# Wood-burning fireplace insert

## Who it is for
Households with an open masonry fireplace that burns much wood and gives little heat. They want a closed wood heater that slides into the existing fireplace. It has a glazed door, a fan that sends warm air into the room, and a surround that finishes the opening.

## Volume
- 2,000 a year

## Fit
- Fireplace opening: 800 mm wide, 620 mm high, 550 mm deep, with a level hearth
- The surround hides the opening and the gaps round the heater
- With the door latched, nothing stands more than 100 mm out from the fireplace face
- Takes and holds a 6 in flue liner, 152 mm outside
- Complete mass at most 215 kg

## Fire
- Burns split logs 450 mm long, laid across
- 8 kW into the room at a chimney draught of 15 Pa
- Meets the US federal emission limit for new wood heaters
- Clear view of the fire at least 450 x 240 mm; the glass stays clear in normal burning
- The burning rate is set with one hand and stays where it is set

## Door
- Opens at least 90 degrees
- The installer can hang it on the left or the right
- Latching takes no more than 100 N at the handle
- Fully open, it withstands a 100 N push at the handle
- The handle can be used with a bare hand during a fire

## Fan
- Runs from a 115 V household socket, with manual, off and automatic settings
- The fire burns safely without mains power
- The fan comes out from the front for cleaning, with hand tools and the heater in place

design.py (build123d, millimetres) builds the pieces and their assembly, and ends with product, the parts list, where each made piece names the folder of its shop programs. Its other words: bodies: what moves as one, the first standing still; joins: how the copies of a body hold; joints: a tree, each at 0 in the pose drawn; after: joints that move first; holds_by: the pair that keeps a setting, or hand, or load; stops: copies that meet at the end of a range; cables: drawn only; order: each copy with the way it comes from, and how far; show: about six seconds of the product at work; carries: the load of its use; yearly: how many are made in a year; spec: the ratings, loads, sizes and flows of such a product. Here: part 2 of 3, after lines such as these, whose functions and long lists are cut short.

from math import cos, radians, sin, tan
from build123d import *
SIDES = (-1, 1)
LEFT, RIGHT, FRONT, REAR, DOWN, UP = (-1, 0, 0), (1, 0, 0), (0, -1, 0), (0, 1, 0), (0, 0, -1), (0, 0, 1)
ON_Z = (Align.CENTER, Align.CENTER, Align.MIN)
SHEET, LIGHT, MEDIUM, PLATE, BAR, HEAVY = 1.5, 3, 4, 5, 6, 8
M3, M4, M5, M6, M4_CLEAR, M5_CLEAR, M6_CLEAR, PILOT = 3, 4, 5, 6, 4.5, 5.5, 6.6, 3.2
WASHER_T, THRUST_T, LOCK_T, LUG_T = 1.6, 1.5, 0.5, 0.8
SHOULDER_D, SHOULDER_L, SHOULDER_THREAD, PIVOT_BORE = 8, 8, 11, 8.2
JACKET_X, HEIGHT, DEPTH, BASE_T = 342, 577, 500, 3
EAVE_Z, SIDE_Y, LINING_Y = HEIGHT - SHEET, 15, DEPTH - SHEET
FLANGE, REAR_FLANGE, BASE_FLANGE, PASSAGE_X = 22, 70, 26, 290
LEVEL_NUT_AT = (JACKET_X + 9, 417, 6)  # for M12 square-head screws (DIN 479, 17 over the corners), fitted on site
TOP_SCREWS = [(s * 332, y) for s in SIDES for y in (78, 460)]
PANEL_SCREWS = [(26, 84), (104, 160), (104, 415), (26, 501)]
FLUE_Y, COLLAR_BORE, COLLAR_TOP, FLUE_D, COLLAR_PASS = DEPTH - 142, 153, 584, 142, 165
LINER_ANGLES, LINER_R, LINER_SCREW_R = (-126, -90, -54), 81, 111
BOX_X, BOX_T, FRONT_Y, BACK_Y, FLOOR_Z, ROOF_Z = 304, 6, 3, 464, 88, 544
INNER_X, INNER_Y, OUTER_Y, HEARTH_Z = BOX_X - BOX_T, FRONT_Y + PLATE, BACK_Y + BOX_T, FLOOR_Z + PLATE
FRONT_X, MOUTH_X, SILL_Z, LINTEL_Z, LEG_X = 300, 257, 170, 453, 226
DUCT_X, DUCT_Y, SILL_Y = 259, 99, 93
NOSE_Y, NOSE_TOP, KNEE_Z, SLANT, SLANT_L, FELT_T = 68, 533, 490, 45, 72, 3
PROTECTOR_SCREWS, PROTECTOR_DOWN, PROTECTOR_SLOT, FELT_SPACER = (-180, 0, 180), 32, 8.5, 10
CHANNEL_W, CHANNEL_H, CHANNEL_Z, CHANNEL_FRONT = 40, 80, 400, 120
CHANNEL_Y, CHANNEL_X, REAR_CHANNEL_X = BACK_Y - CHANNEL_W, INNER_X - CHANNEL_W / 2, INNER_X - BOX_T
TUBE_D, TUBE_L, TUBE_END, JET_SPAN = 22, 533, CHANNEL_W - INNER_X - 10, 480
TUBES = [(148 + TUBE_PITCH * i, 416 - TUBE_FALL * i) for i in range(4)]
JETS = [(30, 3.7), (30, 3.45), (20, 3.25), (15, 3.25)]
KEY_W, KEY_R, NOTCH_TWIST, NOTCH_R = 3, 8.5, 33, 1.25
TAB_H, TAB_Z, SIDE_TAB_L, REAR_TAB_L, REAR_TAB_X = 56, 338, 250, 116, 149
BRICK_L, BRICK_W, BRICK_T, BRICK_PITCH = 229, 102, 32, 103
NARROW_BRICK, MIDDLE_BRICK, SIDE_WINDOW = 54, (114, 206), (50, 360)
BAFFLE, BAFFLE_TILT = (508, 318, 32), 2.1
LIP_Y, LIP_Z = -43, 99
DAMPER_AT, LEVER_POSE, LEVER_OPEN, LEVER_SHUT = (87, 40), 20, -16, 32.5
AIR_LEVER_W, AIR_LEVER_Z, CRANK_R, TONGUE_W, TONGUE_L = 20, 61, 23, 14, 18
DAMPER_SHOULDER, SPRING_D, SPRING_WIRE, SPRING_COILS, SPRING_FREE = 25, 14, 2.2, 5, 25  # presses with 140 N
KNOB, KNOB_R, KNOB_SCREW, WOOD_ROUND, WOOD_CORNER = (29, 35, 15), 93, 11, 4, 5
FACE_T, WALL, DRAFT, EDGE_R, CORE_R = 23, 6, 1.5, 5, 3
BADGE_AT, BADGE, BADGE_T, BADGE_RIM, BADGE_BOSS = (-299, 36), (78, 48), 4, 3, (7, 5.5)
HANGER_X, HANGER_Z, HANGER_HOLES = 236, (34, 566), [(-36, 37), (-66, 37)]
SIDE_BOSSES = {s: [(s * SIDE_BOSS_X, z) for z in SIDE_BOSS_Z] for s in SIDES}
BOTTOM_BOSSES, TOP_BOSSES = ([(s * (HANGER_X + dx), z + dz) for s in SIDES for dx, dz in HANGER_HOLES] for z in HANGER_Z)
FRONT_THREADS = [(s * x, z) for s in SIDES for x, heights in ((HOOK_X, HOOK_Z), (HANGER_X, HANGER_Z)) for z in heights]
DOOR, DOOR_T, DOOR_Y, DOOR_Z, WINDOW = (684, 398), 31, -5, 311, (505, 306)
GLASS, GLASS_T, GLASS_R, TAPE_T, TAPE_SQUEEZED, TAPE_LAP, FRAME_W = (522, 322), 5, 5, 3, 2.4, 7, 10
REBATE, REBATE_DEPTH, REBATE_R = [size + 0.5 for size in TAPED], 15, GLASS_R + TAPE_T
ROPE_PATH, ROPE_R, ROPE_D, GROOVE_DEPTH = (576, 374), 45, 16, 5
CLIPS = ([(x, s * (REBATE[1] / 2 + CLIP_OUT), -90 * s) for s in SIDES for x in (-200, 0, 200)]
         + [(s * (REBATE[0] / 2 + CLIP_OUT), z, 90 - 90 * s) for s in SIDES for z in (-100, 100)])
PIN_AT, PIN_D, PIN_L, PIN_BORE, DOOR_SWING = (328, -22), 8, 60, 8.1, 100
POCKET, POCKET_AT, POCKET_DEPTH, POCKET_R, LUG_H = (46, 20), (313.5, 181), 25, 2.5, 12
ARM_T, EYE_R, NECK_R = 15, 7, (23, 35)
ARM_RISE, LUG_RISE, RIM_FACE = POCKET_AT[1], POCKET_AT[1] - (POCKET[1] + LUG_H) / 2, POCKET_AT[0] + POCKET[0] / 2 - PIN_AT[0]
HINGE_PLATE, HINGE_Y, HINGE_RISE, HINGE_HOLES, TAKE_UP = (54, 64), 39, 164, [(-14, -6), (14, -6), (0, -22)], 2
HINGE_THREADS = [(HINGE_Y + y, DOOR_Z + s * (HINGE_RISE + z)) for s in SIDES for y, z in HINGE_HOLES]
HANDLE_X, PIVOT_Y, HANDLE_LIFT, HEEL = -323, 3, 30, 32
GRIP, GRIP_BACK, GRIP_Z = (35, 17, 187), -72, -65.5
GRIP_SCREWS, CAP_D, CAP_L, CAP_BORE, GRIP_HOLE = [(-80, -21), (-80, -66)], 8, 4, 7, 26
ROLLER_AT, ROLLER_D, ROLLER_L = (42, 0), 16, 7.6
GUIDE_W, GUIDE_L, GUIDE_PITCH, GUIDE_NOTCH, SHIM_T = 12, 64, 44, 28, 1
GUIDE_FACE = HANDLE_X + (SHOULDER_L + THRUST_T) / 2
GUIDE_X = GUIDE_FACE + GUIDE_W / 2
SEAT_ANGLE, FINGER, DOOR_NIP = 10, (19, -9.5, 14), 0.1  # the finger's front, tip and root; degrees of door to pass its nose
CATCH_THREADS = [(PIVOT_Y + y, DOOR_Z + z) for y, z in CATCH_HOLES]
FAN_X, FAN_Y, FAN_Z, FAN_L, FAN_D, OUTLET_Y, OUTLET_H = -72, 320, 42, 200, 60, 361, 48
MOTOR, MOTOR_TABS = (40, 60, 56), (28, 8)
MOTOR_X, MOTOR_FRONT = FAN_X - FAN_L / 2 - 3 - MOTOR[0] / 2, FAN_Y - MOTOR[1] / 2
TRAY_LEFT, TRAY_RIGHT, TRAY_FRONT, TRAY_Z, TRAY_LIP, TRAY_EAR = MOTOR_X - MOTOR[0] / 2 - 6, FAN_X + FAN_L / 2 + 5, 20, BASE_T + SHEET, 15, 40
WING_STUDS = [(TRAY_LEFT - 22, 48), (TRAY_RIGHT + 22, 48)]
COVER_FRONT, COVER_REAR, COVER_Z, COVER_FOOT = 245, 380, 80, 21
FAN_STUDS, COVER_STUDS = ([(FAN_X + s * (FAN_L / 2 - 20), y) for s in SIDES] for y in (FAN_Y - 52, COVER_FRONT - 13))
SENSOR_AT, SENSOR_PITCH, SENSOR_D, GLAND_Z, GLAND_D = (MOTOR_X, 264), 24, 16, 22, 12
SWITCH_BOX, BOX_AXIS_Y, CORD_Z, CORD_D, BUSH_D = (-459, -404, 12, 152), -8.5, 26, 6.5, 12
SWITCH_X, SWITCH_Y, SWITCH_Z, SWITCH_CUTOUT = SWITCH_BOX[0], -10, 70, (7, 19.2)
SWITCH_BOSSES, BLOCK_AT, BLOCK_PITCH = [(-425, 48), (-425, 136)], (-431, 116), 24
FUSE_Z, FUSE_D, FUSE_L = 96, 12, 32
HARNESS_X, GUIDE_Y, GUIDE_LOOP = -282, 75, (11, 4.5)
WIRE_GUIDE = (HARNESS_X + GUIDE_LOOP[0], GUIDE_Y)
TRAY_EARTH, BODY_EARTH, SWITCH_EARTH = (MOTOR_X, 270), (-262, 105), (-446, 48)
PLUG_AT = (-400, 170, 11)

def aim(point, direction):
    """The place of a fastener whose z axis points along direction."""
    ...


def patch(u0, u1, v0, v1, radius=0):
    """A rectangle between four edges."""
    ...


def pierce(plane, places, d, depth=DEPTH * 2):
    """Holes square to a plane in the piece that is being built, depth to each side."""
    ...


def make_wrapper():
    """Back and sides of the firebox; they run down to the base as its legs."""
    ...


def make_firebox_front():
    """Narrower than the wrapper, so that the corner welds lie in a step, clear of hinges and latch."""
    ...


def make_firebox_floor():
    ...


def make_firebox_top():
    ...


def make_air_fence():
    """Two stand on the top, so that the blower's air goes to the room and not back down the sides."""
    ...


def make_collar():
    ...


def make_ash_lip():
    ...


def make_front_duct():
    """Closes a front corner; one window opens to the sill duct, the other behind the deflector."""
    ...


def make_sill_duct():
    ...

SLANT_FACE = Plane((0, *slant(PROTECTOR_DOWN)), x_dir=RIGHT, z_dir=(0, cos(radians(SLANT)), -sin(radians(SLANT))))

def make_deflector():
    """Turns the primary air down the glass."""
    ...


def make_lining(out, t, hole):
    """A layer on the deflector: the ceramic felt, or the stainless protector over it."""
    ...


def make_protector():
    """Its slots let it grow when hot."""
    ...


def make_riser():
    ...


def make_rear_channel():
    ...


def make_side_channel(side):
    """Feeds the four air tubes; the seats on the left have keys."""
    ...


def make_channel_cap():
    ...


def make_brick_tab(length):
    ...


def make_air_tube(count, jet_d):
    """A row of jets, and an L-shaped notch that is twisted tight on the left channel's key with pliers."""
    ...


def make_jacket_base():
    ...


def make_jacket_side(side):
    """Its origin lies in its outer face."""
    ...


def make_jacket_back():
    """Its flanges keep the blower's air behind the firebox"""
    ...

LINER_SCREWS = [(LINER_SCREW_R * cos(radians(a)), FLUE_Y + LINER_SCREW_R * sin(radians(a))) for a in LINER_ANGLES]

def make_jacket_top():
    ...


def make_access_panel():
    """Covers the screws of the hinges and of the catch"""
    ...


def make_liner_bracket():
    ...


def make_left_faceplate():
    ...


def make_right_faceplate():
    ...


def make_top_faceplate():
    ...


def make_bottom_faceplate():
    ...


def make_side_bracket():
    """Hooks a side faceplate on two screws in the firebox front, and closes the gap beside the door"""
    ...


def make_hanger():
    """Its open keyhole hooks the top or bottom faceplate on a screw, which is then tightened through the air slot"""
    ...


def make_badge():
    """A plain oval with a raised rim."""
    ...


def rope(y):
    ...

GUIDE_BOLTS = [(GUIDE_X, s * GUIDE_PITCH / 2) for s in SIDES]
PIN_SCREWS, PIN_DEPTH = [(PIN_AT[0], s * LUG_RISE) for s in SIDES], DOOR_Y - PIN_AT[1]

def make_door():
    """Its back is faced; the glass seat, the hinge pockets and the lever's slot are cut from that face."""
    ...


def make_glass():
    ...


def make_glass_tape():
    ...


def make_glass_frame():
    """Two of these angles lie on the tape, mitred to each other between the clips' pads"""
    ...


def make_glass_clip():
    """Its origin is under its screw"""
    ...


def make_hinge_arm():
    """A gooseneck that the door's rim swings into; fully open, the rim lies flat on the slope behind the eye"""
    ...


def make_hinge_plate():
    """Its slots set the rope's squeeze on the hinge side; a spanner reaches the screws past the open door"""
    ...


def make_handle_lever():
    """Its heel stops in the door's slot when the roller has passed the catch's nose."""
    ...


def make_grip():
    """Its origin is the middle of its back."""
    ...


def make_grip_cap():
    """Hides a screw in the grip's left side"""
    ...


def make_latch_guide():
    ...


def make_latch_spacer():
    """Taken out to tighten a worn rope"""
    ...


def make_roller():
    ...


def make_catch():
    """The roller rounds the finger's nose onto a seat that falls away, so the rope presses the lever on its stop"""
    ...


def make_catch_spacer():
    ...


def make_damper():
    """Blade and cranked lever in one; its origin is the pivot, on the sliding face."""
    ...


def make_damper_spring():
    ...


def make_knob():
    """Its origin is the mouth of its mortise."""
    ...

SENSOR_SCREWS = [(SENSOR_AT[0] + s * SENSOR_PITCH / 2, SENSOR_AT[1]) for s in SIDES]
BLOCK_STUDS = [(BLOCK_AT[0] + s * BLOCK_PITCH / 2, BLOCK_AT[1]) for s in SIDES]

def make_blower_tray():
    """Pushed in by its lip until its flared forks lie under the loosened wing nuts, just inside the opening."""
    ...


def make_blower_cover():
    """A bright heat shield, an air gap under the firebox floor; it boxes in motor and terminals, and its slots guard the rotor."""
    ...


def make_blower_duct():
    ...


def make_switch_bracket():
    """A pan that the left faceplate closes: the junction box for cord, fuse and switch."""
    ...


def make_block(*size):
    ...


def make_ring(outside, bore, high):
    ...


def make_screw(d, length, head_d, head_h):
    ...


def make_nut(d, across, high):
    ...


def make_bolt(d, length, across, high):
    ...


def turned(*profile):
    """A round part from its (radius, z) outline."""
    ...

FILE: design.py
def make_shoulder_screw(length):
    r, end = SHOULDER_D / 2, -length - SHOULDER_THREAD
    with BuildPart() as screw:
        add(turned((0, end), (M6 / 2, end), (M6 / 2, -length), (r, -length), (r, 0), (6.5, 0), (6.5, 5.5), (0, 5.5)))
        with BuildSketch(Plane.XY.offset(5.5)):
            RegularPolygon(2, 6, major_radius=False)
        extrude(amount=-3, mode=Mode.SUBTRACT)
    return screw.part

def make_wing_nut():
    with BuildPart() as nut:
        Cylinder(6, 7.8, align=ON_Z)
        with BuildSketch(Plane.XZ):
            Polygon((-5, 3), (5, 3), (15, 13.8), (10, 15.6), (4, 7.8), (-4, 7.8), (-10, 15.6), (-15, 13.8), align=None)
        extrude(amount=1.2, both=True)
        Hole(M6 / 2)
    return nut.part


def make_blower():
    """Scroll, foot and motor about the rotor's axis; air comes in at the front and leaves at the back."""
    half, r, low, mouth = FAN_L / 2, FAN_D / 2, TRAY_Z - FAN_Z, OUTLET_Y - FAN_Y
    with BuildPart() as blower:
        with BuildSketch(Plane.YZ):
            Circle(r + 4)
            add(patch(-r - 4, mouth, low, BASE_T + OUTLET_H - FAN_Z))
            add(patch(-r - 4, 0, 0, r + 4))
        extrude(amount=half + 3, both=True)
        with BuildSketch(Plane.YZ):
            Circle(r + 2)
            add(patch(-r - 6, 0, -18, r + 6))
            add(patch(0, mouth, low + 2, BASE_T + OUTLET_H - FAN_Z - 2))
        extrude(amount=half + 1, both=True, mode=Mode.SUBTRACT)
        with Locations((0, -47, low)):
            Box(FAN_L, 28, SHEET, align=ON_Z)
        with Locations((MOTOR_X - FAN_X, 0, 0)):
            Box(*MOTOR)
            Box(MOTOR_TABS[0], MOTOR[1] / 2 + 4, MOTOR_TABS[1], align=(Align.CENTER, Align.MAX, Align.CENTER))
            with Locations([(s * 9, -MOTOR[1] / 2 - 8, 0) for s in SIDES]):
                Box(6.3, 8, 0.8)
        pierce(Plane.XY, [(x - FAN_X, y - FAN_Y) for x, y in FAN_STUDS], M4_CLEAR)
        pierce(Plane.YZ, [(0, 0)], 6.1, half + 10)
    return blower.part


def make_rotor():
    with BuildPart() as rotor:
        with BuildSketch(Plane.YZ):
            Circle(3)
            with PolarLocations(FAN_D / 2 - 4, 18):
                Rectangle(7, 1, rotation=30)
        extrude(amount=FAN_L / 2, both=True)
        with Locations(Plane.YZ):
            Cylinder(3, FAN_L + 10)
            with Locations([(0, 0, s * FAN_L / 2) for s in SIDES]):
                Cylinder(FAN_D / 2, 1.6)
    return rotor.part


def make_rocker_switch():
    """Snaps into a 7 x 19.2 cut-out; terminals 1, common and 3."""
    with BuildPart() as switch:
        Box(10, 22, 2, align=ON_Z)
        with BuildSketch(Plane.YZ):
            Polygon((-9.5, 0), (-9.5, -SHEET), (-10.1, -SHEET), (-9.5, -6), (-9.5, -14), (0, -14), (0, 0), align=None)
            mirror(about=Plane.YZ)
        extrude(amount=3.4, both=True)
        with Locations([(0, y, -17) for y in (-6, 0, 6)]):
            Box(4.8, 0.8, 6)
        Box(5.4, 16.6, 9, mode=Mode.SUBTRACT)
        pierce(Plane.YZ, [(0, 0)], 1.7, 3.2)
    return switch.part


def make_rocker():
    with BuildPart() as rocker:
        with BuildSketch(Plane.YZ):
            Polygon((-7, -1.5), (7, -1.5), (7, 4.5), (0, 3.5), (-7, 4.5), align=None)
        extrude(amount=2.5, both=True)
        Cylinder(0.8, 6.2, rotation=(0, 90, 0))
    return rocker.part


def make_thermal_switch():
    with BuildPart() as switch:
        with BuildSketch():
            SlotCenterToCenter(SENSOR_PITCH, 7)
        extrude(amount=1)
        Cylinder(SENSOR_D / 2, 12, align=ON_Z)
        with Locations([(0, s * 5, 12) for s in SIDES]):
            Box(6.3, 0.8, 8, align=ON_Z)
        pierce(Plane.XY, [(s * SENSOR_PITCH / 2, 0) for s in SIDES], 3.5)
    return switch.part


def make_boot(width, length, high):
    """A sleeve that is stretched over a pair or a row of terminals."""
    with BuildPart() as boot:
        with BuildSketch():
            Rectangle(width + 2, length + 2)
            Rectangle(width - 0.3, length - 0.3, mode=Mode.SUBTRACT)
        extrude(amount=-high)
    return boot.part


def make_bushing():
    r, bore = BUSH_D / 2, CORD_D / 2
    return turned((bore, -4), (r + 1.5, -4), (r + 1.5, 0), (r, 0), (r, SHEET), (r + 0.5, SHEET), (r - 0.5, 6), (bore, 6))


def make_grommet():
    r, bore = BUSH_D / 2, CORD_D / 2
    return turned((bore, -2), (r + 2, -2), (r + 2, 0), (r, 0), (r, PLATE), (r + 0.8, PLATE), (r - 0.5, PLATE + 3), (bore, PLATE + 3))


def make_wire_guide():
    """A P-clip that grips the sleeved leads, ahead of their slack loop."""
    with BuildPart() as guide:
        with BuildSketch(Plane.YZ):
            add(patch(-5, GUIDE_LOOP[0], 0, SHEET))
            with Locations(GUIDE_LOOP):
                Circle(4.4)
                Circle(2.9, mode=Mode.SUBTRACT)
        extrude(amount=5, both=True)
        pierce(Plane.XY, [(0, 0)], M4_CLEAR)
    return guide.part


def make_terminal_block():
    with BuildPart() as block:
        Box(BLOCK_PITCH + 12, 12, 3, align=ON_Z)
        Box(14, 12, 13, align=ON_Z)
        pierce(Plane.XY, [(s * BLOCK_PITCH / 2, 0) for s in SIDES], M4_CLEAR)
    return block.part


def make_plug():
    """NEMA 5-15P."""
    with BuildPart() as plug:
        Box(26, 34, 22)
        with Locations([(s * 6.35, 25, 4) for s in SIDES]):
            Box(1.5, 16, 6.3)
        with Locations((0, 27, -7)):
            Cylinder(2.4, 20, rotation=(90, 0, 0))
    return plug.part


if __name__ == "__main__":
    front_duct, cap, side_tab, rear_tab = make_front_duct(), make_channel_cap(), make_brick_tab(SIDE_TAB_L), make_brick_tab(REAR_TAB_L)
    brick, narrow_brick = make_block(BRICK_L, BRICK_W, BRICK_T), make_block(BRICK_L, NARROW_BRICK, BRICK_T)
    access_panel, liner_bracket, side_bracket, hanger = make_access_panel(), make_liner_bracket(), make_side_bracket(), make_hanger()
    glass_frame, clip, hinge_arm, hinge_plate, shim = make_glass_frame(), make_glass_clip(), make_hinge_arm(), make_hinge_plate(), make_latch_spacer()
    tapping_screw, shoulder_screw, wing_nut = make_screw(4.2, 9.5, 8, 3.5), make_shoulder_screw(SHOULDER_L), make_wing_nut()
    pan_m3, pan_m4, button_m4 = make_screw(M3, 6, 5.6, 2.4), make_screw(M4, 10, 8, 3.1), make_screw(M4, 16, 7.6, 2.2)
    button_m6 = {n: make_screw(M6, n, 10.5, 3.3) for n in (8, 20)}
    bolt_m5, bolt_m6 = {n: make_bolt(M5, n, 8, 3.5) for n in (8, 10)}, {n: make_bolt(M6, n, 10, 4) for n in (12, 16, 25)}
    nut_m4, nut_m6, nut_m12 = make_nut(M4, 7, 3.2), make_nut(M6, 10, 5.2), make_nut(12, 18, 10.8)
    stud_m4, stud_m6, pin = make_ring(M4, 0, 12), make_ring(M6, 0, 12), make_ring(PIN_D, 0, PIN_L)
    set_screw = turned((0, -12), (1.9, -12), (M5 / 2, -11.4), (M5 / 2, 0), (0, 0))
    wood_cap, fence, bushing = make_grip_cap(), make_air_fence(), make_bushing()
    felt_spacer, lug = make_ring(FELT_SPACER, 5.3, FELT_T), make_ring(9, 4.3, LUG_T)
    toothed_washer, wave_washer, washer_m6 = make_ring(8, 4.3, LOCK_T), make_ring(12, 6.4, LOCK_T), make_ring(12, 6.4, WASHER_T)
    thrust_washer = make_ring(12, PIVOT_BORE, (POCKET[1] - ARM_T) / 2)

    tube_at = [Pos(TUBE_END, y, z) * Rot(90, 0, 0) for y, z in TUBES]
    door_at, pivot_at = Pos(0, DOOR_Y, DOOR_Z), Pos(HANDLE_X, PIVOT_Y, DOOR_Z)
    glass_at = door_at * Pos(0, TAPE_SQUEEZED + GLASS_T - REBATE_DEPTH, 0)
    damper_at = Pos(*DAMPER_AT, FLOOR_Z) * Rot(0, 0, LEVER_POSE)
    knob_at = damper_at * Pos(0, -KNOB_R, AIR_LEVER_Z - FLOOR_Z)
    switch_at = Plane((SWITCH_X, SWITCH_Y, SWITCH_Z), REAR, LEFT).location
    sensor_at = Pos(*SENSOR_AT, COVER_Z + 1)
    earth_at = [(Pos(*TRAY_EARTH, BASE_T), SHEET), (Pos(*BODY_EARTH, 0), BASE_T), (aim((SWITCH_EARTH[0], SHEET, SWITCH_EARTH[1]), FRONT), SHEET)]
    turn_over = {-1: Pos(0, -LIGHT, 0) * Rot(0, 0, 180), 1: Pos()}
    floor_x, floor_y, wall_z = INNER_X - 3 - BRICK_L / 2, BACK_Y - 1 - BRICK_W / 2, HEARTH_Z + BRICK_T + BRICK_L / 2

    middle_y = CHANNEL_Y - 2 - MIDDLE_BRICK[1]

    assembly = Compound(children=[
        Pos() * make_wrapper(),  # Firebox wrapper-1
        Pos(0, INNER_Y, 0) * make_firebox_front(),  # Firebox front-1
        Pos(0, 0, FLOOR_Z) * make_firebox_floor(),  # Firebox floor-1
        Pos(0, 0, ROOF_Z) * make_firebox_top(),  # Firebox top-1

        *[Pos(x, 0, ROOF_Z + HEAVY) * fence for x in (-PASSAGE_X, PASSAGE_X - LIGHT)],  # Air fence
        Pos(0, FLUE_Y, ROOF_Z + HEAVY) * make_collar(),  # Flue collar-1
        Pos(0, 0, LIP_Z) * make_ash_lip(),  # Ash lip-1
        *[Pos(s * DUCT_X, 0, (HEARTH_Z + ROOF_Z) / 2) * Rot(0, 90 - 90 * s, 0) * front_duct for s in SIDES],  # Front duct
        Pos() * make_sill_duct(),  # Sill duct-1
        Pos() * make_deflector(),  # Air deflector-1
        Pos() * make_lining(FELT_T, FELT_T, Circle(FELT_SPACER / 2)),  # Deflector felt-1
        *[SLANT_FACE.location * Pos(x, 0, 0) * felt_spacer for x in PROTECTOR_SCREWS],  # Felt spacer
        Pos() * make_protector(),  # Deflector protector-1
        *[SLANT_FACE.location * Pos(x, 0, FELT_T + SHEET) * bolt_m5[10] for x in PROTECTOR_SCREWS],  # Protector screw
        Pos(0, BACK_Y - CHANNEL_W / 2, HEARTH_Z) * Rot(0, -90, 0) * make_riser(),  # Riser-1
        Pos(0, BACK_Y - CHANNEL_W / 2, CHANNEL_Z) * make_rear_channel(),  # Rear channel-1
        Pos(-CHANNEL_X, CHANNEL_FRONT, CHANNEL_Z) * make_side_channel(-1),  # Left channel-1
        Pos(CHANNEL_X, CHANNEL_FRONT, CHANNEL_Z) * make_side_channel(1),  # Right channel-1
        *[Pos(s * CHANNEL_X, CHANNEL_FRONT, CHANNEL_Z) * cap for s in SIDES],  # Channel cap
        *[Pos(s * REAR_CHANNEL_X, BACK_Y - CHANNEL_W / 2, CHANNEL_Z) * Rot(0, 0, 90 * s) * cap for s in SIDES],  # Channel cap
        *[Pos(s * (INNER_X - CHANNEL_W), CHANNEL_FRONT + 5 + SIDE_TAB_L / 2, TAB_Z) * Rot(0, 0, -90 * s) * side_tab for s in SIDES],  # Side brick tab
        *[Pos(s * REAR_TAB_X, CHANNEL_Y, TAB_Z) * rear_tab for s in SIDES],  # Rear brick tab
        tube_at[0] * make_air_tube(*JETS[0]),  # Front air tube-1
        tube_at[1] * make_air_tube(*JETS[1]),  # Second air tube-1
        tube_at[2] * make_air_tube(*JETS[2]),  # Third air tube-1
        tube_at[3] * make_air_tube(*JETS[3]),  # Rear air tube-1
        Pos(0, *TUBES[0]) * Rot(-BAFFLE_TILT, 0, 0) * Pos(0, CHANNEL_Y - TUBES[0][0] - 1 - BAFFLE[1] / 2, TUBE_D / 2) * make_block(*BAFFLE),  # Baffle-1
        *[Pos(s * floor_x, floor_y - i * BRICK_PITCH, HEARTH_Z) * brick for s in SIDES for i in range(3)],  # Floor brick
        *[Pos(s * floor_x, DUCT_Y + 1 + NARROW_BRICK / 2, HEARTH_Z) * narrow_brick for s in SIDES],  # Narrow brick
        Pos(0, middle_y + MIDDLE_BRICK[1] / 2, HEARTH_Z) * make_block(*MIDDLE_BRICK, BRICK_T),  # Long middle brick-1
        Pos(0, middle_y - BRICK_PITCH / 2, HEARTH_Z) * make_block(MIDDLE_BRICK[0], BRICK_W, BRICK_T),  # Short middle brick-1
        *[Plane((s * INNER_X, CHANNEL_FRONT + (i + 0.5) * BRICK_PITCH, wall_z), UP, (-s, 0, 0)).location * brick for s in SIDES for i in range(3)],  # Side brick
        *[Plane((s * REAR_TAB_X + t * BRICK_PITCH / 2, BACK_Y, wall_z), UP, FRONT).location * brick for s in SIDES for t in SIDES],  # Rear brick

        Pos() * make_jacket_base(),  # Jacket base-1
        Pos(-JACKET_X, 0, 0) * make_jacket_side(-1),  # Left jacket side-1
        Pos(JACKET_X, 0, 0) * make_jacket_side(1),  # Right jacket side-1
        Pos() * make_jacket_back(),  # Jacket back-1
        Pos(0, 0, EAVE_Z) * make_jacket_top(),  # Jacket top-1
        *[Pos(x, y, HEIGHT) * tapping_screw for x, y in TOP_SCREWS],  # Top screw
        *[Pos(x, 0, 0) * access_panel for x in (-JACKET_X - SHEET, JACKET_X)],  # Access panel
        *[aim((s * (JACKET_X + SHEET), y, z), (s, 0, 0)) * tapping_screw for s in SIDES for y, z in PANEL_SCREWS],  # Panel screw
        *[Pos(s * LEVEL_NUT_AT[0], *LEVEL_NUT_AT[1:]) * Rot(0, 0, 30) * nut_m12 for s in SIDES],  # Levelling nut
        *[Pos(0, FLUE_Y, HEIGHT) * Rot(0, 0, a) * Pos(LINER_R, 0, 0) * liner_bracket for a in LINER_ANGLES],  # Liner bracket
        *[Pos(x, y, HEIGHT + SHEET) * tapping_screw for x, y in LINER_SCREWS],  # Liner screw

        Pos() * make_left_faceplate(),  # Left faceplate-1
        Pos() * make_right_faceplate(),  # Right faceplate-1
        Pos() * make_top_faceplate(),  # Top faceplate-1
        Pos() * make_bottom_faceplate(),  # Bottom faceplate-1
        *[Pos(0, FRONT_Y, 0) * turn_over[s] * side_bracket for s in SIDES],  # Side bracket
        *[Pos(s * HANGER_X, FRONT_Y, z) * turn_over[s] * hanger for z in HANGER_Z for s in SIDES],  # Hanger
        *[aim((x, LIGHT, z), REAR) * bolt_m6[12] for x, z in SIDE_BOSSES[-1] + SIDE_BOSSES[1] + BOTTOM_BOSSES + TOP_BOSSES],  # Bracket screw
        *[aim((x, 0, z), FRONT) * bolt_m5[8] for x, z in FRONT_THREADS],  # Surround screw
        Pos(BADGE_AT[0], -FACE_T, BADGE_AT[1]) * Rot(90, 0, 0) * make_badge(),  # Badge-1
        aim((BADGE_AT[0], WALL - FACE_T, BADGE_AT[1]), REAR) * make_ring(12, 4.3, WASHER_T),  # Badge washer-1
        aim((BADGE_AT[0], WALL + WASHER_T - FACE_T, BADGE_AT[1]), REAR) * make_screw(M4, 6, 8, 3.1),  # Badge screw-1

        door_at * make_door(),  # Door-1
        door_at * rope(ROPE_D / 2 - GROOVE_DEPTH),  # Door rope-1
        glass_at * make_glass(),  # Glass-1
        glass_at * make_glass_tape(),  # Glass tape-1
        *[glass_at * Pos(0, TAPE_SQUEEZED + SHEET, 0) * Rot(0, a, 0) * glass_frame for a in (0, 180)],  # Glass frame
        *[door_at * Pos(x, 0, z) * Rot(0, a, 0) * clip for x, z, a in CLIPS],  # Glass clip
        *[door_at * aim((x, SHEET, z), REAR) * pan_m4 for x, z, _ in CLIPS],  # Clip screw
        *[Pos(*PIN_AT, DOOR_Z + s * ARM_RISE) * hinge_arm for s in SIDES],  # Hinge arm
        *[Pos(BOX_X, HINGE_Y, DOOR_Z + s * HINGE_RISE) * Rot(90 - 90 * s, 0, 0) * hinge_plate for s in SIDES],  # Hinge plate
        *[aim((BOX_X + BAR, y, z), RIGHT) * washer_m6 for y, z in HINGE_THREADS],  # Slot washer
        *[aim((BOX_X + BAR + WASHER_T, y, z), RIGHT) * bolt_m6[16] for y, z in HINGE_THREADS],  # Hinge screw
        *[aim((s * BOX_X, y, z), (s, 0, 0)) * button_m6[8] for s, spare in ((-1, HINGE_THREADS), (1, CATCH_THREADS)) for y, z in spare],  # Blanking screw
        *[aim((*PIN_AT, DOOR_Z + s * (DOOR[1] / 2 - PIN_L)), (0, 0, s)) * pin for s in SIDES],  # Hinge pin
        *[door_at * aim((x, PIN_D / 2 + 12 - PIN_DEPTH, z), REAR) * set_screw for x, z in PIN_SCREWS],  # Pin screw
        *[Pos(*PIN_AT, DOOR_Z + s * ARM_RISE + ARM_T / 2) * thrust_washer for s in SIDES],  # Hinge washer

        *[Pos(GUIDE_X, DOOR_Y + n * SHIM_T, DOOR_Z) * shim for n in (0.5, 1.5)],  # Latch spacer
        Pos(GUIDE_X, PIVOT_Y, DOOR_Z) * make_latch_guide(),  # Latch guide-1
        *[aim((x, PIVOT_Y + GUIDE_W / 2, DOOR_Z + z), REAR) * bolt_m6[25] for x, z in GUIDE_BOLTS],  # Guide bolt
        aim((GUIDE_FACE - SHOULDER_L, PIVOT_Y, DOOR_Z), LEFT) * shoulder_screw,  # Handle pivot-1
        aim((GUIDE_FACE, PIVOT_Y, DOOR_Z), LEFT) * make_ring(14, 8.1, THRUST_T),  # Handle washer-1
        aim((GUIDE_X, PIVOT_Y, DOOR_Z), RIGHT) * nut_m6,  # Pivot nut-1
        pivot_at * make_handle_lever(),  # Handle lever-1
        pivot_at * aim((BAR / 2 + 0.2, *ROLLER_AT), RIGHT) * make_roller(),  # Latch roller-1
        pivot_at * aim((BAR / 2 + SHOULDER_L, *ROLLER_AT), RIGHT) * shoulder_screw,  # Roller pin-1
        pivot_at * aim((-BAR / 2, *ROLLER_AT), LEFT) * nut_m6,  # Roller nut-1
        pivot_at * Pos(0, GRIP_BACK, GRIP_Z) * make_grip(),  # Grip-1
        *[pivot_at * aim((CAP_BORE - GRIP[0] / 2, y, z), LEFT) * button_m4 for y, z in GRIP_SCREWS],  # Grip screw
        *[pivot_at * aim((-GRIP[0] / 2, y, z), RIGHT) * wood_cap for y, z in GRIP_SCREWS],  # Grip cap
        Pos(-BOX_X - HEAVY, PIVOT_Y, DOOR_Z) * make_catch_spacer(),  # Catch spacer-1
        Pos(-BOX_X - HEAVY - BAR, PIVOT_Y, DOOR_Z) * make_catch(),  # Catch-1
        *[aim((-BOX_X - HEAVY - BAR, y, z), LEFT) * button_m6[20] for y, z in CATCH_THREADS],  # Catch screw

        damper_at * make_damper(),  # Damper-1
        aim((*DAMPER_AT, FLOOR_Z - DAMPER_SHOULDER), DOWN) * make_shoulder_screw(DAMPER_SHOULDER),  # Damper pivot-1
        Pos(*DAMPER_AT, HEARTH_Z) * nut_m6,  # Damper nut-1
        Pos(*DAMPER_AT, FLOOR_Z - MEDIUM - WASHER_T) * make_ring(16, 8.4, WASHER_T),  # Damper washer-1
        Pos(*DAMPER_AT, FLOOR_Z - DAMPER_SHOULDER) * make_damper_spring(),  # Damper spring-1
        knob_at * make_knob(),  # Air knob-1
        knob_at * aim((0, -KNOB_SCREW, -KNOB[2] / 2), DOWN) * turned((0, -10), (2, -10), (2, -2.48), (4.48, 0), (0, 0)),  # Knob screw-1

        Pos(FAN_X, OUTLET_Y + 1, BASE_T) * make_blower_duct(),  # Blower duct-1
        Pos(0, 0, BASE_T) * make_blower_tray(),  # Blower tray-1
        *[Pos(x, y, 0) * stud_m6 for x, y in WING_STUDS],  # Base stud
        *[Pos(x, y, TRAY_Z) * wave_washer for x, y in WING_STUDS],  # Wave washer
        *[Pos(x, y, TRAY_Z + LOCK_T) * wing_nut for x, y in WING_STUDS],  # Wing nut
        *[Pos(x, y, BASE_T) * stud_m4 for x, y in FAN_STUDS + COVER_STUDS],  # Tray stud
        Pos(FAN_X, FAN_Y, FAN_Z) * make_blower(),  # Blower-1
        Pos(FAN_X, FAN_Y, FAN_Z) * make_rotor(),  # Blower rotor-1
        Plane((MOTOR_X, MOTOR_FRONT, FAN_Z), RIGHT, REAR).location * make_boot(*MOTOR_TABS, 16),  # Motor boot-1
        Pos() * make_blower_cover(),  # Blower cover-1
        *[Pos(x, y, TRAY_Z + SHEET) * toothed_washer for x, y in FAN_STUDS + COVER_STUDS],  # Blower washer
        *[Pos(x, y, TRAY_Z + SHEET + LOCK_T) * nut_m4 for x, y in FAN_STUDS + COVER_STUDS],  # Blower nut
        sensor_at * Rot(180, 0, 0) * make_thermal_switch(),  # Thermal switch-1
        *[Pos(x, y, COVER_Z + 1) * pan_m3 for x, y in SENSOR_SCREWS],  # Sensor screw
        sensor_at * turned((7.75, -5), (9, -5), (9, -27), (4, -27), (4, -26), (7.75, -26)),  # Sensor boot-1
        aim((MOTOR_X, COVER_FRONT, GLAND_Z), FRONT) * turned((3.5, -8), (6, -8), (6, 0), (8.4, 0), (8.4, 16), (6, 22), (3.5, 22)),  # Cord gland-1
        aim((MOTOR_X, COVER_FRONT + SHEET, GLAND_Z), REAR) * make_nut(GLAND_D, 15, 3),  # Gland nut-1

        *[place * stud_m4 for place, _ in earth_at],  # Earth stud
        *[place * Pos(0, 0, t) * toothed_washer for place, t in earth_at],  # Toothed washer
        *[place * Pos(0, 0, t + LOCK_T) * lug for place, t in earth_at],  # Earth lug
        *[place * Pos(0, 0, t + LOCK_T + LUG_T) * nut_m4 for place, t in earth_at],  # Earth nut
        Pos(*WIRE_GUIDE, 0) * stud_m4,  # Wire guide stud-1
        Pos(*WIRE_GUIDE, BASE_T) * Rot(0, 0, 90) * make_wire_guide(),  # Wire guide-1
        Pos(*WIRE_GUIDE, BASE_T + SHEET) * nut_m4,  # Wire guide nut-1

        aim((HARNESS_X, FRONT_Y, CORD_Z), REAR) * make_grommet(),  # Grommet-1
        Pos() * make_switch_bracket(),  # Switch bracket-1
        *[aim((x, SHEET, z), REAR) * pan_m4 for x, z in SWITCH_BOSSES],  # Switch screw
        *[aim((x, BOX_AXIS_Y, CORD_Z), way) * bushing for x, way in zip(SWITCH_BOX, (RIGHT, LEFT))],  # Snap bushing

        *[aim((x, SHEET, z), FRONT) * stud_m4 for x, z in BLOCK_STUDS],  # Block stud
        Pos(BLOCK_AT[0], 0, BLOCK_AT[1]) * Rot(90, 0, 0) * make_terminal_block(),  # Terminal block-1
        *[aim((x, -3, z), FRONT) * nut_m4 for x, z in BLOCK_STUDS],  # Block nut
        aim((SWITCH_X, BOX_AXIS_Y, FUSE_Z), LEFT) * turned((0, -FUSE_L), (5, -FUSE_L), (5, -8), (6, -8), (6, 0), (7.5, 0), (7.5, 4), (0, 4)),  # Fuse holder-1
        Plane((SWITCH_X + SHEET, BOX_AXIS_Y, FUSE_Z), UP, RIGHT).location * make_nut(FUSE_D, 14, 3),  # Fuse nut-1
        switch_at * make_rocker_switch(),  # Rocker switch-1
        switch_at * make_rocker(),  # Rocker-1
        switch_at * Pos(0, 0, -7) * make_boot(6.8, 19, 20),  # Switch boot-1
        Pos(*PLUG_AT) * make_plug(),  # Mains plug-1
    ])


def made(material, finish, *names):
    return {name: {"folder": name.lower().replace(" ", "_"), "material": material, "finish": finish} for name in names}


def bought(what, *names, **more):
    return {name: {"bought": what, **more} for name in names}


def copies(name, count, first=1):
    return [f"{name}-{n}" for n in range(first, count + 1)]


def put(names, way=None, travel=40, **more):
    return {"put": [names] if isinstance(names, str) else names, **({"from": way, "travel": travel} if way else {}), **more}


def thread(male, d, pitch, start, end):
    return [{"male": male, "d": d, "pitch": pitch, "from": [0, 0, start], "to": [0, 0, end]}]


def shoulder_screws(length, *names):
    return bought(f"socket shoulder screw {SHOULDER_D} x {length}, M6 x {SHOULDER_THREAD}", *names, material="alloy steel 42CrMo4",
                  finish="blackened steel", grams=8 + 0.4 * length, threads=thread(True, M6, 1, -length, -length - SHOULDER_THREAD))


def wire(colour, *points, d=2.2):
    ways = [(Vector(points[min(i + 1, len(points) - 1)]) - Vector(points[max(i - 1, 0)])).normalized() for i in range(len(points))]
    return {"d": d, "finish": f"{colour} rubber", "through": [["frame", point, tuple(way)] for point, way in zip(points, ways)]}


def in_box(x, z, y=BOX_AXIS_Y):
    return SWITCH_X + x, y, z


def riser_lane(y):
    """Up the inner side of the switch box, past its lower boss."""
    return [in_box(38, CORD_Z + 6, y), in_box(47, CORD_Z + 16, y), in_box(47, SWITCH_Z - 12, y)]


def from_switch(pin):
    return [in_box(x, SWITCH_Z + 6 * pin, SWITCH_Y) for x in (20, 32)]


# Where the wires run and end; past the switch box they are 250 C glass-braided leads in one glass-fibre sleeve
CORD_END, FUSE_IN, FUSE_OUT = in_box(14, CORD_Z), in_box(FUSE_L, FUSE_Z), in_box(FUSE_L - 8, FUSE_Z - 5)
NEUTRAL = (BLOCK_AT[0], BOX_AXIS_Y, BLOCK_AT[1] - 6)
MOTOR_N, MOTOR_L = ((MOTOR_X + s * 9, MOTOR_FRONT - 12, FAN_Z) for s in (1, -1))
SENSOR_IN, SENSOR_OUT = ((SENSOR_AT[0], SENSOR_AT[1] + s * 5, COVER_Z - 19) for s in SIDES)
LUG_UP = LOCK_T + LUG_T / 2
TRAY_LUG, BODY_LUG = (TRAY_EARTH[0], TRAY_EARTH[1] - 4.5, TRAY_Z + LUG_UP), (BODY_EARTH[0] - 4.5, BODY_EARTH[1], BASE_T + LUG_UP)
SWITCH_LUG = (SWITCH_EARTH[0], -LUG_UP, SWITCH_EARTH[1] - 4.5)
# Slack lies beside the switch box, in front of the side bracket, so that the left faceplate can be taken off and turned round
SERVICE_LOOP = [(-404, CORD_Z), (-394, 29), (-386, 44), (-396, 106), (-392, 120), (-383, 124), (-374, 120), (-370, 106), (-378, 46), (-372, 31),
                (-358, CORD_Z)]
# Through the hollows of the faceplates and the grommet to the wire guide; then a slack loop, on which the blower comes right out
HARNESS = [*[(x, BOX_AXIS_Y, z) for x, z in ((SWITCH_BOX[1] - 12, CORD_Z), *SERVICE_LOOP, (HARNESS_X - 25, CORD_Z), (HARNESS_X - 9, CORD_Z))],
           *[(HARNESS_X, y, CORD_Z) for y in (0, 14)], *[(HARNESS_X, GUIDE_Y + s * 14, BASE_T + GUIDE_LOOP[1]) for s in SIDES]]
SLACK = [(-282, 150, 7), (-273, 205, 7), (-248, 205, 7), (-240, 150, 7), (-228, 115, 9), (-204, 115, 10), (MOTOR_X, 160, 16),
         *[(MOTOR_X, COVER_FRONT + y, GLAND_Z) for y in (-32, 12)]]

PAINT, TILT = "dark grey paint", radians(17 - BAFFLE_TILT)
AIR_TUBES = ["Front air tube", "Second air tube", "Third air tube", "Rear air tube"]
EARTH_STACK = ["Toothed washer", "Earth lug", "Earth nut"]  # the washer bites through the paint
BRICK_OUT = (0, -DEPTH - 50, 0)
OVER_SILL = SILL_Z + 2 - HEARTH_Z

product = {
    "name": "Wood-burning fireplace insert",
    "yearly": 2000,
    "pieces": {
        **made("mild steel S235", PAINT, "Firebox wrapper", "Firebox front", "Firebox floor", "Firebox top", "Flue collar", "Ash lip",
               "Front duct", "Sill duct", "Air deflector", "Riser", "Rear channel", "Left channel", "Right channel", "Channel cap",
               "Side brick tab", "Rear brick tab", "Air fence", "Hanger", "Hinge plate", "Jacket base"),
        **made("mild steel S235", "blackened steel", "Latch guide", "Catch spacer"),
        **made("structural steel S355", PAINT, "Hinge arm", "Side bracket", "Damper"),
        **made("structural steel S355", "blackened steel", "Handle lever"),
        **made("wear steel 450 HB", "blackened steel", "Catch"),
        **made("steel DC01", PAINT, "Left jacket side", "Right jacket side", "Jacket back", "Jacket top", "Access panel",
               "Blower duct", "Blower tray", "Glass frame"),  # silicone stove paint, 650 C
        **made("galvanised steel DX51D", "zinc steel", "Liner bracket", "Latch spacer", "Switch bracket"),
        **made("stainless steel 430", "stainless steel", "Blower cover"),  # stays bright when hot
        **made("stainless steel 304", "stainless steel", "Deflector protector", "Glass clip", "Damper spring", *AIR_TUBES),
        **made("cast iron", PAINT, "Door", "Left faceplate", "Right faceplate", "Top faceplate", "Bottom faceplate"),
        **made("alloy steel 42CrMo4", "blackened steel", "Latch roller"),  # quenched and tempered bar
        **made("aluminium 6061-T6", "aluminium", "Badge"),
        **made("maple", "maple", "Grip", "Grip cap", "Air knob"),
        **bought("firebrick 229 x 102 x 32", "Floor brick", "Side brick", "Rear brick", material="ceramic", finish="#d9c39a paint", grams=1400),
        **bought("firebrick 229 x 54 x 32", "Narrow brick", material="ceramic", finish="#d9c39a paint", grams=740),
        **bought("firebrick 206 x 114 x 32", "Long middle brick", material="ceramic", finish="#d9c39a paint", grams=1400),
        **bought("firebrick 114 x 102 x 32", "Short middle brick", material="ceramic", finish="#d9c39a paint", grams=700),
        **bought("ceramic fibre board 508 x 318 x 32, 1260 C", "Baffle", material="ceramic", finish="#e8e4d8 paint", grams=1800),
        **bought("ceramic fibre felt 3 mm, 1260 C", "Deflector felt", material="ceramic fibre felt", finish="#e8e4d8 paint", grams=30),
        **bought("ceramic glass 522 x 322 x 5", "Glass", material="glass", finish="clear", grams=2150),
        **bought("glass fibre stove tape 19 x 3, self-adhesive", "Glass tape", material="glass fibre fabric", finish="black rubber", grams=40),
        **bought("glass fibre stove rope 16 mm", "Door rope", material="glass fibre fabric", finish="black rubber", grams=170),
        **bought("TAPPING 4.2x9.5", "Top screw", "Panel screw", "Liner screw"),
        **bought("ISO7045 M4x10", "Clip screw", "Switch screw"),
        **bought("ISO7045 M4x6", "Badge screw"),
        **bought("ISO7045 M3x6", "Sensor screw"),
        **bought("ISO7380 M4x16", "Grip screw"),
        **bought("ISO4017 M6x16", "Hinge screw"),
        **bought("ISO7089 M6", "Slot washer"),
        **bought("ISO7380 M6x8", "Blanking screw"),
        **bought("ISO4026 M5x12", "Pin screw"),
        **bought("ISO7380 M6x20", "Catch screw"),
        **bought("ISO4017 M5x8", "Surround screw"),
        **bought("ISO4017 M5x10", "Protector screw", material="stainless steel 304"),
        **bought("spacer ring 5.3 x 10 x 3", "Felt spacer", material="stainless steel 304", finish="stainless steel", grams=1.3),
        **bought("ISO4017 M6x12", "Bracket screw"),
        **bought("ISO4017 M6x25", "Guide bolt"),
        **shoulder_screws(SHOULDER_L, "Handle pivot", "Roller pin"),
        **shoulder_screws(DAMPER_SHOULDER, "Damper pivot"),
        **bought("ISO10642 M4x10", "Knob screw", finish="brass"),
        **bought("hardened dowel pin ISO 8734 8 x 60", "Hinge pin", material="bearing steel 100Cr6", finish="steel", grams=24),
        **bought("thrust washer 8.2 x 12 x 2.5", "Hinge washer", material="phosphor bronze", finish="bronze", grams=1.3),
        **bought("shim washer DIN 988 8 x 14 x 1.5", "Handle washer", material="steel", finish="zinc steel", grams=1.2),
        **bought("ISO7089 M8", "Damper washer"),
        **bought("thick washer DIN 7349 4.3 x 12 x 1.6", "Badge washer", material="steel", finish="zinc steel", grams=1),
        **bought("DIN137 M6", "Wave washer"),
        **bought("ISO4032 M4", "Blower nut", "Block nut", "Earth nut", "Wire guide nut"),
        **bought("ISO4032 M6", "Pivot nut", "Roller nut"),
        **bought("ISO4032 M6", "Damper nut", finish=PAINT),
        **bought("ISO4032 M12", "Levelling nut", finish=PAINT),
        **bought("DIN315 M6", "Wing nut"),
        **bought("STUD M6x12", "Base stud"),
        **bought("STUD M4x12", "Tray stud", "Earth stud", "Wire guide stud", "Block stud"),
        **bought("GLAND M12", "Cord gland", material="brass", finish="nickel"),  # with a silicone seal
        **bought("gland lock nut M12 x 1.5", "Gland nut", material="brass", finish="nickel", grams=2, threads=thread(False, GLAND_D, 1.5, 0, 3)),
        **bought("snap-in strain relief bushing (grommet and cord clamp) for a 12 mm hole", "Snap bushing", material="PA6", finish="black plastic", grams=1),
        **bought("silicone grommet for a 12 mm hole in 5 mm plate", "Grommet", material="silicone", finish="black rubber", grams=1),
        **bought("toothed lock washer DIN 6798 A 4.3", "Toothed washer", "Blower washer", material="spring steel", finish="zinc steel", grams=0.15),
        **bought("silicone terminal boot for a rocker switch", "Switch boot", material="silicone", finish="black rubber", grams=1),
        **bought("silicone terminal boot for a disc thermostat", "Sensor boot", material="silicone", finish="black rubber", grams=2),
        **bought("silicone terminal boot for two 6.3 mm tabs", "Motor boot", material="silicone", finish="black rubber", grams=2),
        **bought("panel fuse holder with fuse 5 x 20 T 1 A 250 V", "Fuse holder", material="bakelite", finish="black plastic", grams=8,
                 threads=thread(True, FUSE_D, 1, 0, -8)),
        **bought("panel nut M12 x 1", "Fuse nut", material="brass", finish="brass", grams=1.2, threads=thread(False, FUSE_D, 1, 0, 3)),
        **bought("P-clip 6 mm with a silicone cushion", "Wire guide", material="steel", finish="zinc steel", grams=4),
        **bought("ring terminal M4", "Earth lug", material="copper", finish="tin", grams=0.4),
        **bought("ceramic terminal block 1-way 250 V 10 A", "Terminal block", material="ceramic", finish="white plastic", grams=8),
        **bought("tangential blower 115 V 30 W 90 CFM, class H (180 C), impedance protected", "Blower", material="steel", finish="zinc steel", grams=1200),
        **bought("tangential blower 115 V 30 W 90 CFM, class H (180 C), impedance protected", "Blower rotor", material="aluminium", finish="aluminium", grams=130),
        **bought("rocker switch on-off-on 125 V 6 A", "Rocker switch", "Rocker", material="PA6", finish="black plastic", grams=2),
        **bought("ceramic thermal switch 125 V 10 A, closes at 43 C", "Thermal switch", material="ceramic", finish="white plastic", grams=8),
        **bought("mains plug NEMA 5-15P on an 18-3 SVT cord, 105 C", "Mains plug", material="PVC", finish="black plastic", grams=40),
    },
    "bodies": {
        "frame": ["Firebox wrapper-1"],
        "door": ["Door-1", "Door rope-1", "Glass-1", "Glass tape-1", *copies("Glass frame", 2), *copies("Glass clip", 10), *copies("Clip screw", 10),
                 *copies("Latch spacer", 2), "Latch guide-1", *copies("Guide bolt", 2), "Handle pivot-1", "Handle washer-1", "Pivot nut-1",
                 *copies("Hinge pin", 2), *copies("Pin screw", 2)],
        "handle": ["Handle lever-1", "Latch roller-1", "Roller pin-1", "Roller nut-1", "Grip-1", *copies("Grip screw", 2), *copies("Grip cap", 2)],
        "damper": ["Damper-1", "Air knob-1", "Knob screw-1"],
        "rotor": ["Blower rotor-1"],
        "rocker": ["Rocker-1"],
    },
    "joins": [
        # MIG welds of the firebox
        *[[name, "Firebox wrapper-1", "weld"] for name in ("Firebox floor-1", "Firebox front-1", "Firebox top-1", "Rear channel-1", "Left channel-1",
                                                           "Right channel-1", *copies("Front duct", 2))],
        *[[name, "Firebox front-1", "weld"] for name in ("Firebox floor-1", "Firebox top-1", "Ash lip-1", "Sill duct-1", "Air deflector-1", *copies("Front duct", 2))],
        *[[name, duct, "weld"] for name in ("Sill duct-1", "Air deflector-1", "Firebox floor-1", "Firebox top-1") for duct in copies("Front duct", 2)],
        *[[name, "Firebox floor-1", "weld"] for name in ("Sill duct-1", "Riser-1", "Damper nut-1")],
        *[[name, "Rear channel-1", "weld"] for name in ("Riser-1", "Left channel-1", "Right channel-1", *copies("Channel cap", 4, 3), *copies("Rear brick tab", 2))],
        *[[f"{name}-{n}", channel, "weld"] for name in ("Channel cap", "Side brick tab") for n, channel in ((1, "Left channel-1"), (2, "Right channel-1"))],
        *[[name, "Firebox top-1", "weld"] for name in ("Flue collar-1", *copies("Air fence", 2))],
        *[[f"Hinge arm-{n}", f"Hinge plate-{n}", "weld"] for n in (1, 2)],
        # spot and stitch welds of the jacket
        *[[side, name, "weld"] for side in ("Left jacket side-1", "Right jacket side-1") for name in ("Jacket base-1", "Jacket back-1")],
        *[[name, "Jacket base-1", "weld"] for name in ("Blower duct-1", "Firebox front-1", "Firebox wrapper-1")],
        ["Levelling nut-1", "Left jacket side-1", "weld"], ["Levelling nut-2", "Right jacket side-1", "weld"],
        *[[stud, "Jacket base-1", "press"] for stud in (*copies("Base stud", 2), "Earth stud-2", "Wire guide stud-1")],
        *[[stud, "Blower tray-1", "press"] for stud in (*copies("Tray stud", 4), "Earth stud-1")],
        *[[stud, "Switch bracket-1", "press"] for stud in (*copies("Block stud", 2), "Earth stud-3")],
        *[[name, "Switch bracket-1", "snap"] for name in (*copies("Snap bushing", 2), "Rocker switch-1")],
        ["Grommet-1", "Firebox front-1", "snap"],
        # boots are stretched on
        ["Switch boot-1", "Rocker switch-1", "press"], ["Sensor boot-1", "Thermal switch-1", "press"], ["Motor boot-1", "Blower-1", "press"],
        ["Door rope-1", "Door-1", "glue"], ["Glass tape-1", "Glass-1", "glue"],  # high-temperature silicone; the tape's own adhesive
        *[[cap, "Grip-1", "glue"] for cap in copies("Grip cap", 2)],
        *[[name, "Firebox floor-1", "rests"] for name in (*copies("Floor brick", 6), *copies("Narrow brick", 2), "Long middle brick-1", "Short middle brick-1")],
        *[[f"Side brick-{n + i}", f"Floor brick-{n + j}", "rests"] for n in (1, 4) for i, j in ((0, 2), (1, 1), (2, 0))],
        *[[f"Rear brick-{n}", f"Floor brick-{1 if n < 3 else 4}", "rests"] for n in (1, 2, 3, 4)],
        *[["Baffle-1", f"{tube}-1", "rests"] for tube in AIR_TUBES],
    ],
    "joints": [
        {"name": "door", "type": "hinge", "on": "frame", "moves": "door", "at": [*PIN_AT, DOOR_Z], "axis": UP, "range": [-DOOR_NIP, DOOR_SWING],
         "after": {"handle": -HANDLE_LIFT}, "holds_by": ["Latch roller-1", "Catch-1"]},
        {"name": "handle", "type": "hinge", "on": "door", "moves": "handle", "at": [HANDLE_X, PIVOT_Y, DOOR_Z], "axis": RIGHT, "range": [-HANDLE_LIFT, 0],
         "after": {"door": -DOOR_NIP}, "holds_by": "hand"},
        {"name": "air", "type": "hinge", "on": "frame", "moves": "damper", "at": [*DAMPER_AT, FLOOR_Z], "axis": UP,
         "range": [LEVER_OPEN - LEVER_POSE, LEVER_SHUT - LEVER_POSE], "holds_by": ["Damper-1", "Firebox floor-1"]},
        {"name": "fan", "type": "hinge", "on": "frame", "moves": "rotor", "at": [FAN_X, FAN_Y, FAN_Z], "axis": RIGHT},
        {"name": "switch", "type": "hinge", "on": "frame", "moves": "rocker", "at": [SWITCH_X, SWITCH_Y, SWITCH_Z], "axis": REAR, "range": [-25, 25],
         "holds_by": ["Rocker-1", "Rocker switch-1"]},
    ],
    "stops": [
        *[{"joint": "door", "at": DOOR_SWING, "between": ["Door-1", arm]} for arm in copies("Hinge arm", 2)],
        *[{"joint": "handle", "at": at, "between": ["Handle lever-1", "Door-1"]} for at in (-HANDLE_LIFT, 0)],
        *[{"joint": "air", "at": at - LEVER_POSE, "between": ["Damper-1", "Bottom faceplate-1"]} for at in (LEVER_OPEN, LEVER_SHUT)],
    ],
    "cables": [
        wire("black", (PLUG_AT[0], PLUG_AT[1] - 17, PLUG_AT[2]), (-420, 100, 6), (-465, 40, 14), in_box(-19, CORD_Z, 6), in_box(-8, CORD_Z), CORD_END, d=CORD_D),
        wire("green", CORD_END, in_box(18, CORD_Z + 8, -5), SWITCH_LUG),  # earth: to the switch box, on to the body, on to the blower
        wire("green", SWITCH_LUG, in_box(26, CORD_Z + 6, -4), *HARNESS, (-275, 101, 6), BODY_LUG),
        wire("green", BODY_LUG, (-277, 115, 6), *SLACK, TRAY_LUG),
        wire("black", CORD_END, *riser_lane(-4), in_box(45, FUSE_Z - 6, -5), FUSE_IN),
        wire("black", FUSE_OUT, in_box(34, FUSE_Z - 14), *from_switch(0)[::-1]),
        wire("white", CORD_END, *riser_lane(-13), in_box(45, FUSE_Z + 4, -13), NEUTRAL),
        wire("white", NEUTRAL, in_box(47, FUSE_Z + 6), *riser_lane(-11)[::-1], *HARNESS, *SLACK, (MOTOR_N[0], MOTOR_N[1] - 10, FAN_Z - 2), MOTOR_N),
        wire("red", *from_switch(1), *riser_lane(-8.5)[::-1], *HARNESS, *SLACK, (MOTOR_L[0], MOTOR_L[1] - 10, FAN_Z - 2), MOTOR_L),  # manual
        wire("blue", *from_switch(-1), *riser_lane(-6)[::-1], *HARNESS, *SLACK, (SENSOR_AT[0], SENSOR_AT[1] - 2, COVER_Z - 29), SENSOR_IN),  # automatic
        wire("red", SENSOR_OUT, (SENSOR_AT[0], SENSOR_AT[1] + 2, COVER_Z - 29), (MOTOR_L[0], MOTOR_L[1] - 10, FAN_Z + 2), MOTOR_L),
    ],
    "order": [
        put("Jacket base-1"), put([*copies("Base stud", 2), "Earth stud-2", "Wire guide stud-1"], DOWN), put("Blower duct-1", UP),
        {"group": "firebox", "steps": [
            put("Firebox wrapper-1"), put("Firebox floor-1", FRONT, 480), put("Damper nut-1", UP), put("Riser-1", UP, 480),
            {"group": "manifold", "steps": [
                put("Left channel-1"),
                *[put(f"{tube}-1", RIGHT, turn={"at": [0, *at], "axis": RIGHT, "angle": NOTCH_TWIST}) for tube, at in zip(AIR_TUBES, TUBES)],
                put("Right channel-1", RIGHT), put("Rear channel-1", REAR), put(copies("Channel cap", 2), FRONT),
                put("Channel cap-3", LEFT), put("Channel cap-4", RIGHT),
                put(copies("Side brick tab", 2) + copies("Rear brick tab", 2), DOWN, 80)]},
            put("@manifold", UP, 240), put(copies("Front duct", 2), FRONT, 110), put("Sill duct-1", path=[(0, 0, 10), (0, -110, 0)]),
            put("Air deflector-1", FRONT, 110), put("Firebox front-1", FRONT),
            put("Firebox top-1", UP), put(["Flue collar-1", *copies("Air fence", 2)], UP), put("Ash lip-1", FRONT)]},
        put("@firebox", UP, 100),
        {"group": "jacket", "steps": [
            put("Jacket back-1"), put("Left jacket side-1", REAR, 100), put("Right jacket side-1", REAR, 100), put(copies("Levelling nut", 2), UP)]},
        put("@jacket", REAR, 520),
        *[put(name, path=[(0, 0, 20), (70, 0, 0), (0, -140, 0)])
          for name in (*[f"{name}-2" for name in EARTH_STACK], "Wire guide-1", "Wire guide nut-1")],
        put("Grommet-1", FRONT), put("Mains plug-1", UP),
        put("Damper-1", FRONT, 160),
        *[put(name, path=[(0, 0, -5), (-30, 0, 0), (0, -80, 0)]) for name in ("Damper washer-1", "Damper spring-1")],
        put("Damper pivot-1", path=[(0, 0, -48), (0, -80, 0)]),
        put("Air knob-1", (sin(radians(LEVER_POSE)), -cos(radians(LEVER_POSE)), 0)), put("Knob screw-1", DOWN, 20),
        {"group": "blower", "steps": [
            put("Blower tray-1"), put([*copies("Tray stud", 4), "Earth stud-1"], DOWN), *[put(f"{name}-1", UP) for name in EARTH_STACK],
            put(["Blower-1", "Blower rotor-1"], UP), put(copies("Blower washer", 2), UP), put(copies("Blower nut", 2), UP), put("Motor boot-1", FRONT),
            {"group": "cover", "steps": [
                put("Blower cover-1"), put("Cord gland-1", FRONT), put("Gland nut-1", REAR),
                put("Thermal switch-1", UP), put(copies("Sensor screw", 2), UP), put("Sensor boot-1", DOWN, 60)]},
            put("@cover", UP, 90), put(copies("Blower washer", 4, 3), UP), put(copies("Blower nut", 4, 3), UP)]},
        put("@blower", FRONT, 480),
        *[put(copies(name, 2), path=[(0, 0, 20), (60, 0, 0), (0, -140, 0)]) for name in ("Wave washer", "Wing nut")],
        # Felt and spacers are laid in the protector on the bench, and go up with it through the door opening, after welding and painting
        {"group": "lining", "steps": [
            put("Deflector protector-1"), *[put(names, tuple(-SLANT_FACE.z_dir)) for names in ("Deflector felt-1", copies("Felt spacer", 3))]]},
        put("@lining", path=[(0, 20, -20), (0, 0, -110), (0, -150, 0)]),
        put(copies("Protector screw", 3), path=[tuple(SLANT_FACE.z_dir * 20), (0, 0, -60), (0, -150, 0)]),
        *[put(f"Rear brick-{n}", path=[(0, 0, -25), (0, -330, 0), (0, 0, OVER_SILL - 7), BRICK_OUT]) for n in (1, 2, 3, 4)],
        *[put(f"Side brick-{n + i}", path=[(0, 0, -25), (-s * 60, 0, 0), (0, -20 - i * BRICK_PITCH, 0), (0, 0, OVER_SILL - 7), BRICK_OUT])
          for s, n in ((-1, 1), (1, 4)) for i in range(3)],
        *[put(f"Floor brick-{n + i}", path=[(0, -40 * (i == 0), 0), (-s * 45, 0, 0), (0, 0, OVER_SILL), BRICK_OUT][i > 0:])
          for i in range(3) for s, n in ((-1, 1), (1, 4))],
        *[put(f"Narrow brick-{n}", path=[(-s * 45, 0, 0), (0, 0, OVER_SILL), BRICK_OUT]) for s, n in ((-1, 1), (1, 2))],
        put(["Long middle brick-1", "Short middle brick-1"], path=[(0, 0, OVER_SILL), BRICK_OUT]),
        put("Baffle-1", (0, -cos(TILT), -sin(TILT)), 450, turn={"at": [0, *TUBES[0]], "axis": RIGHT, "angle": 17}),
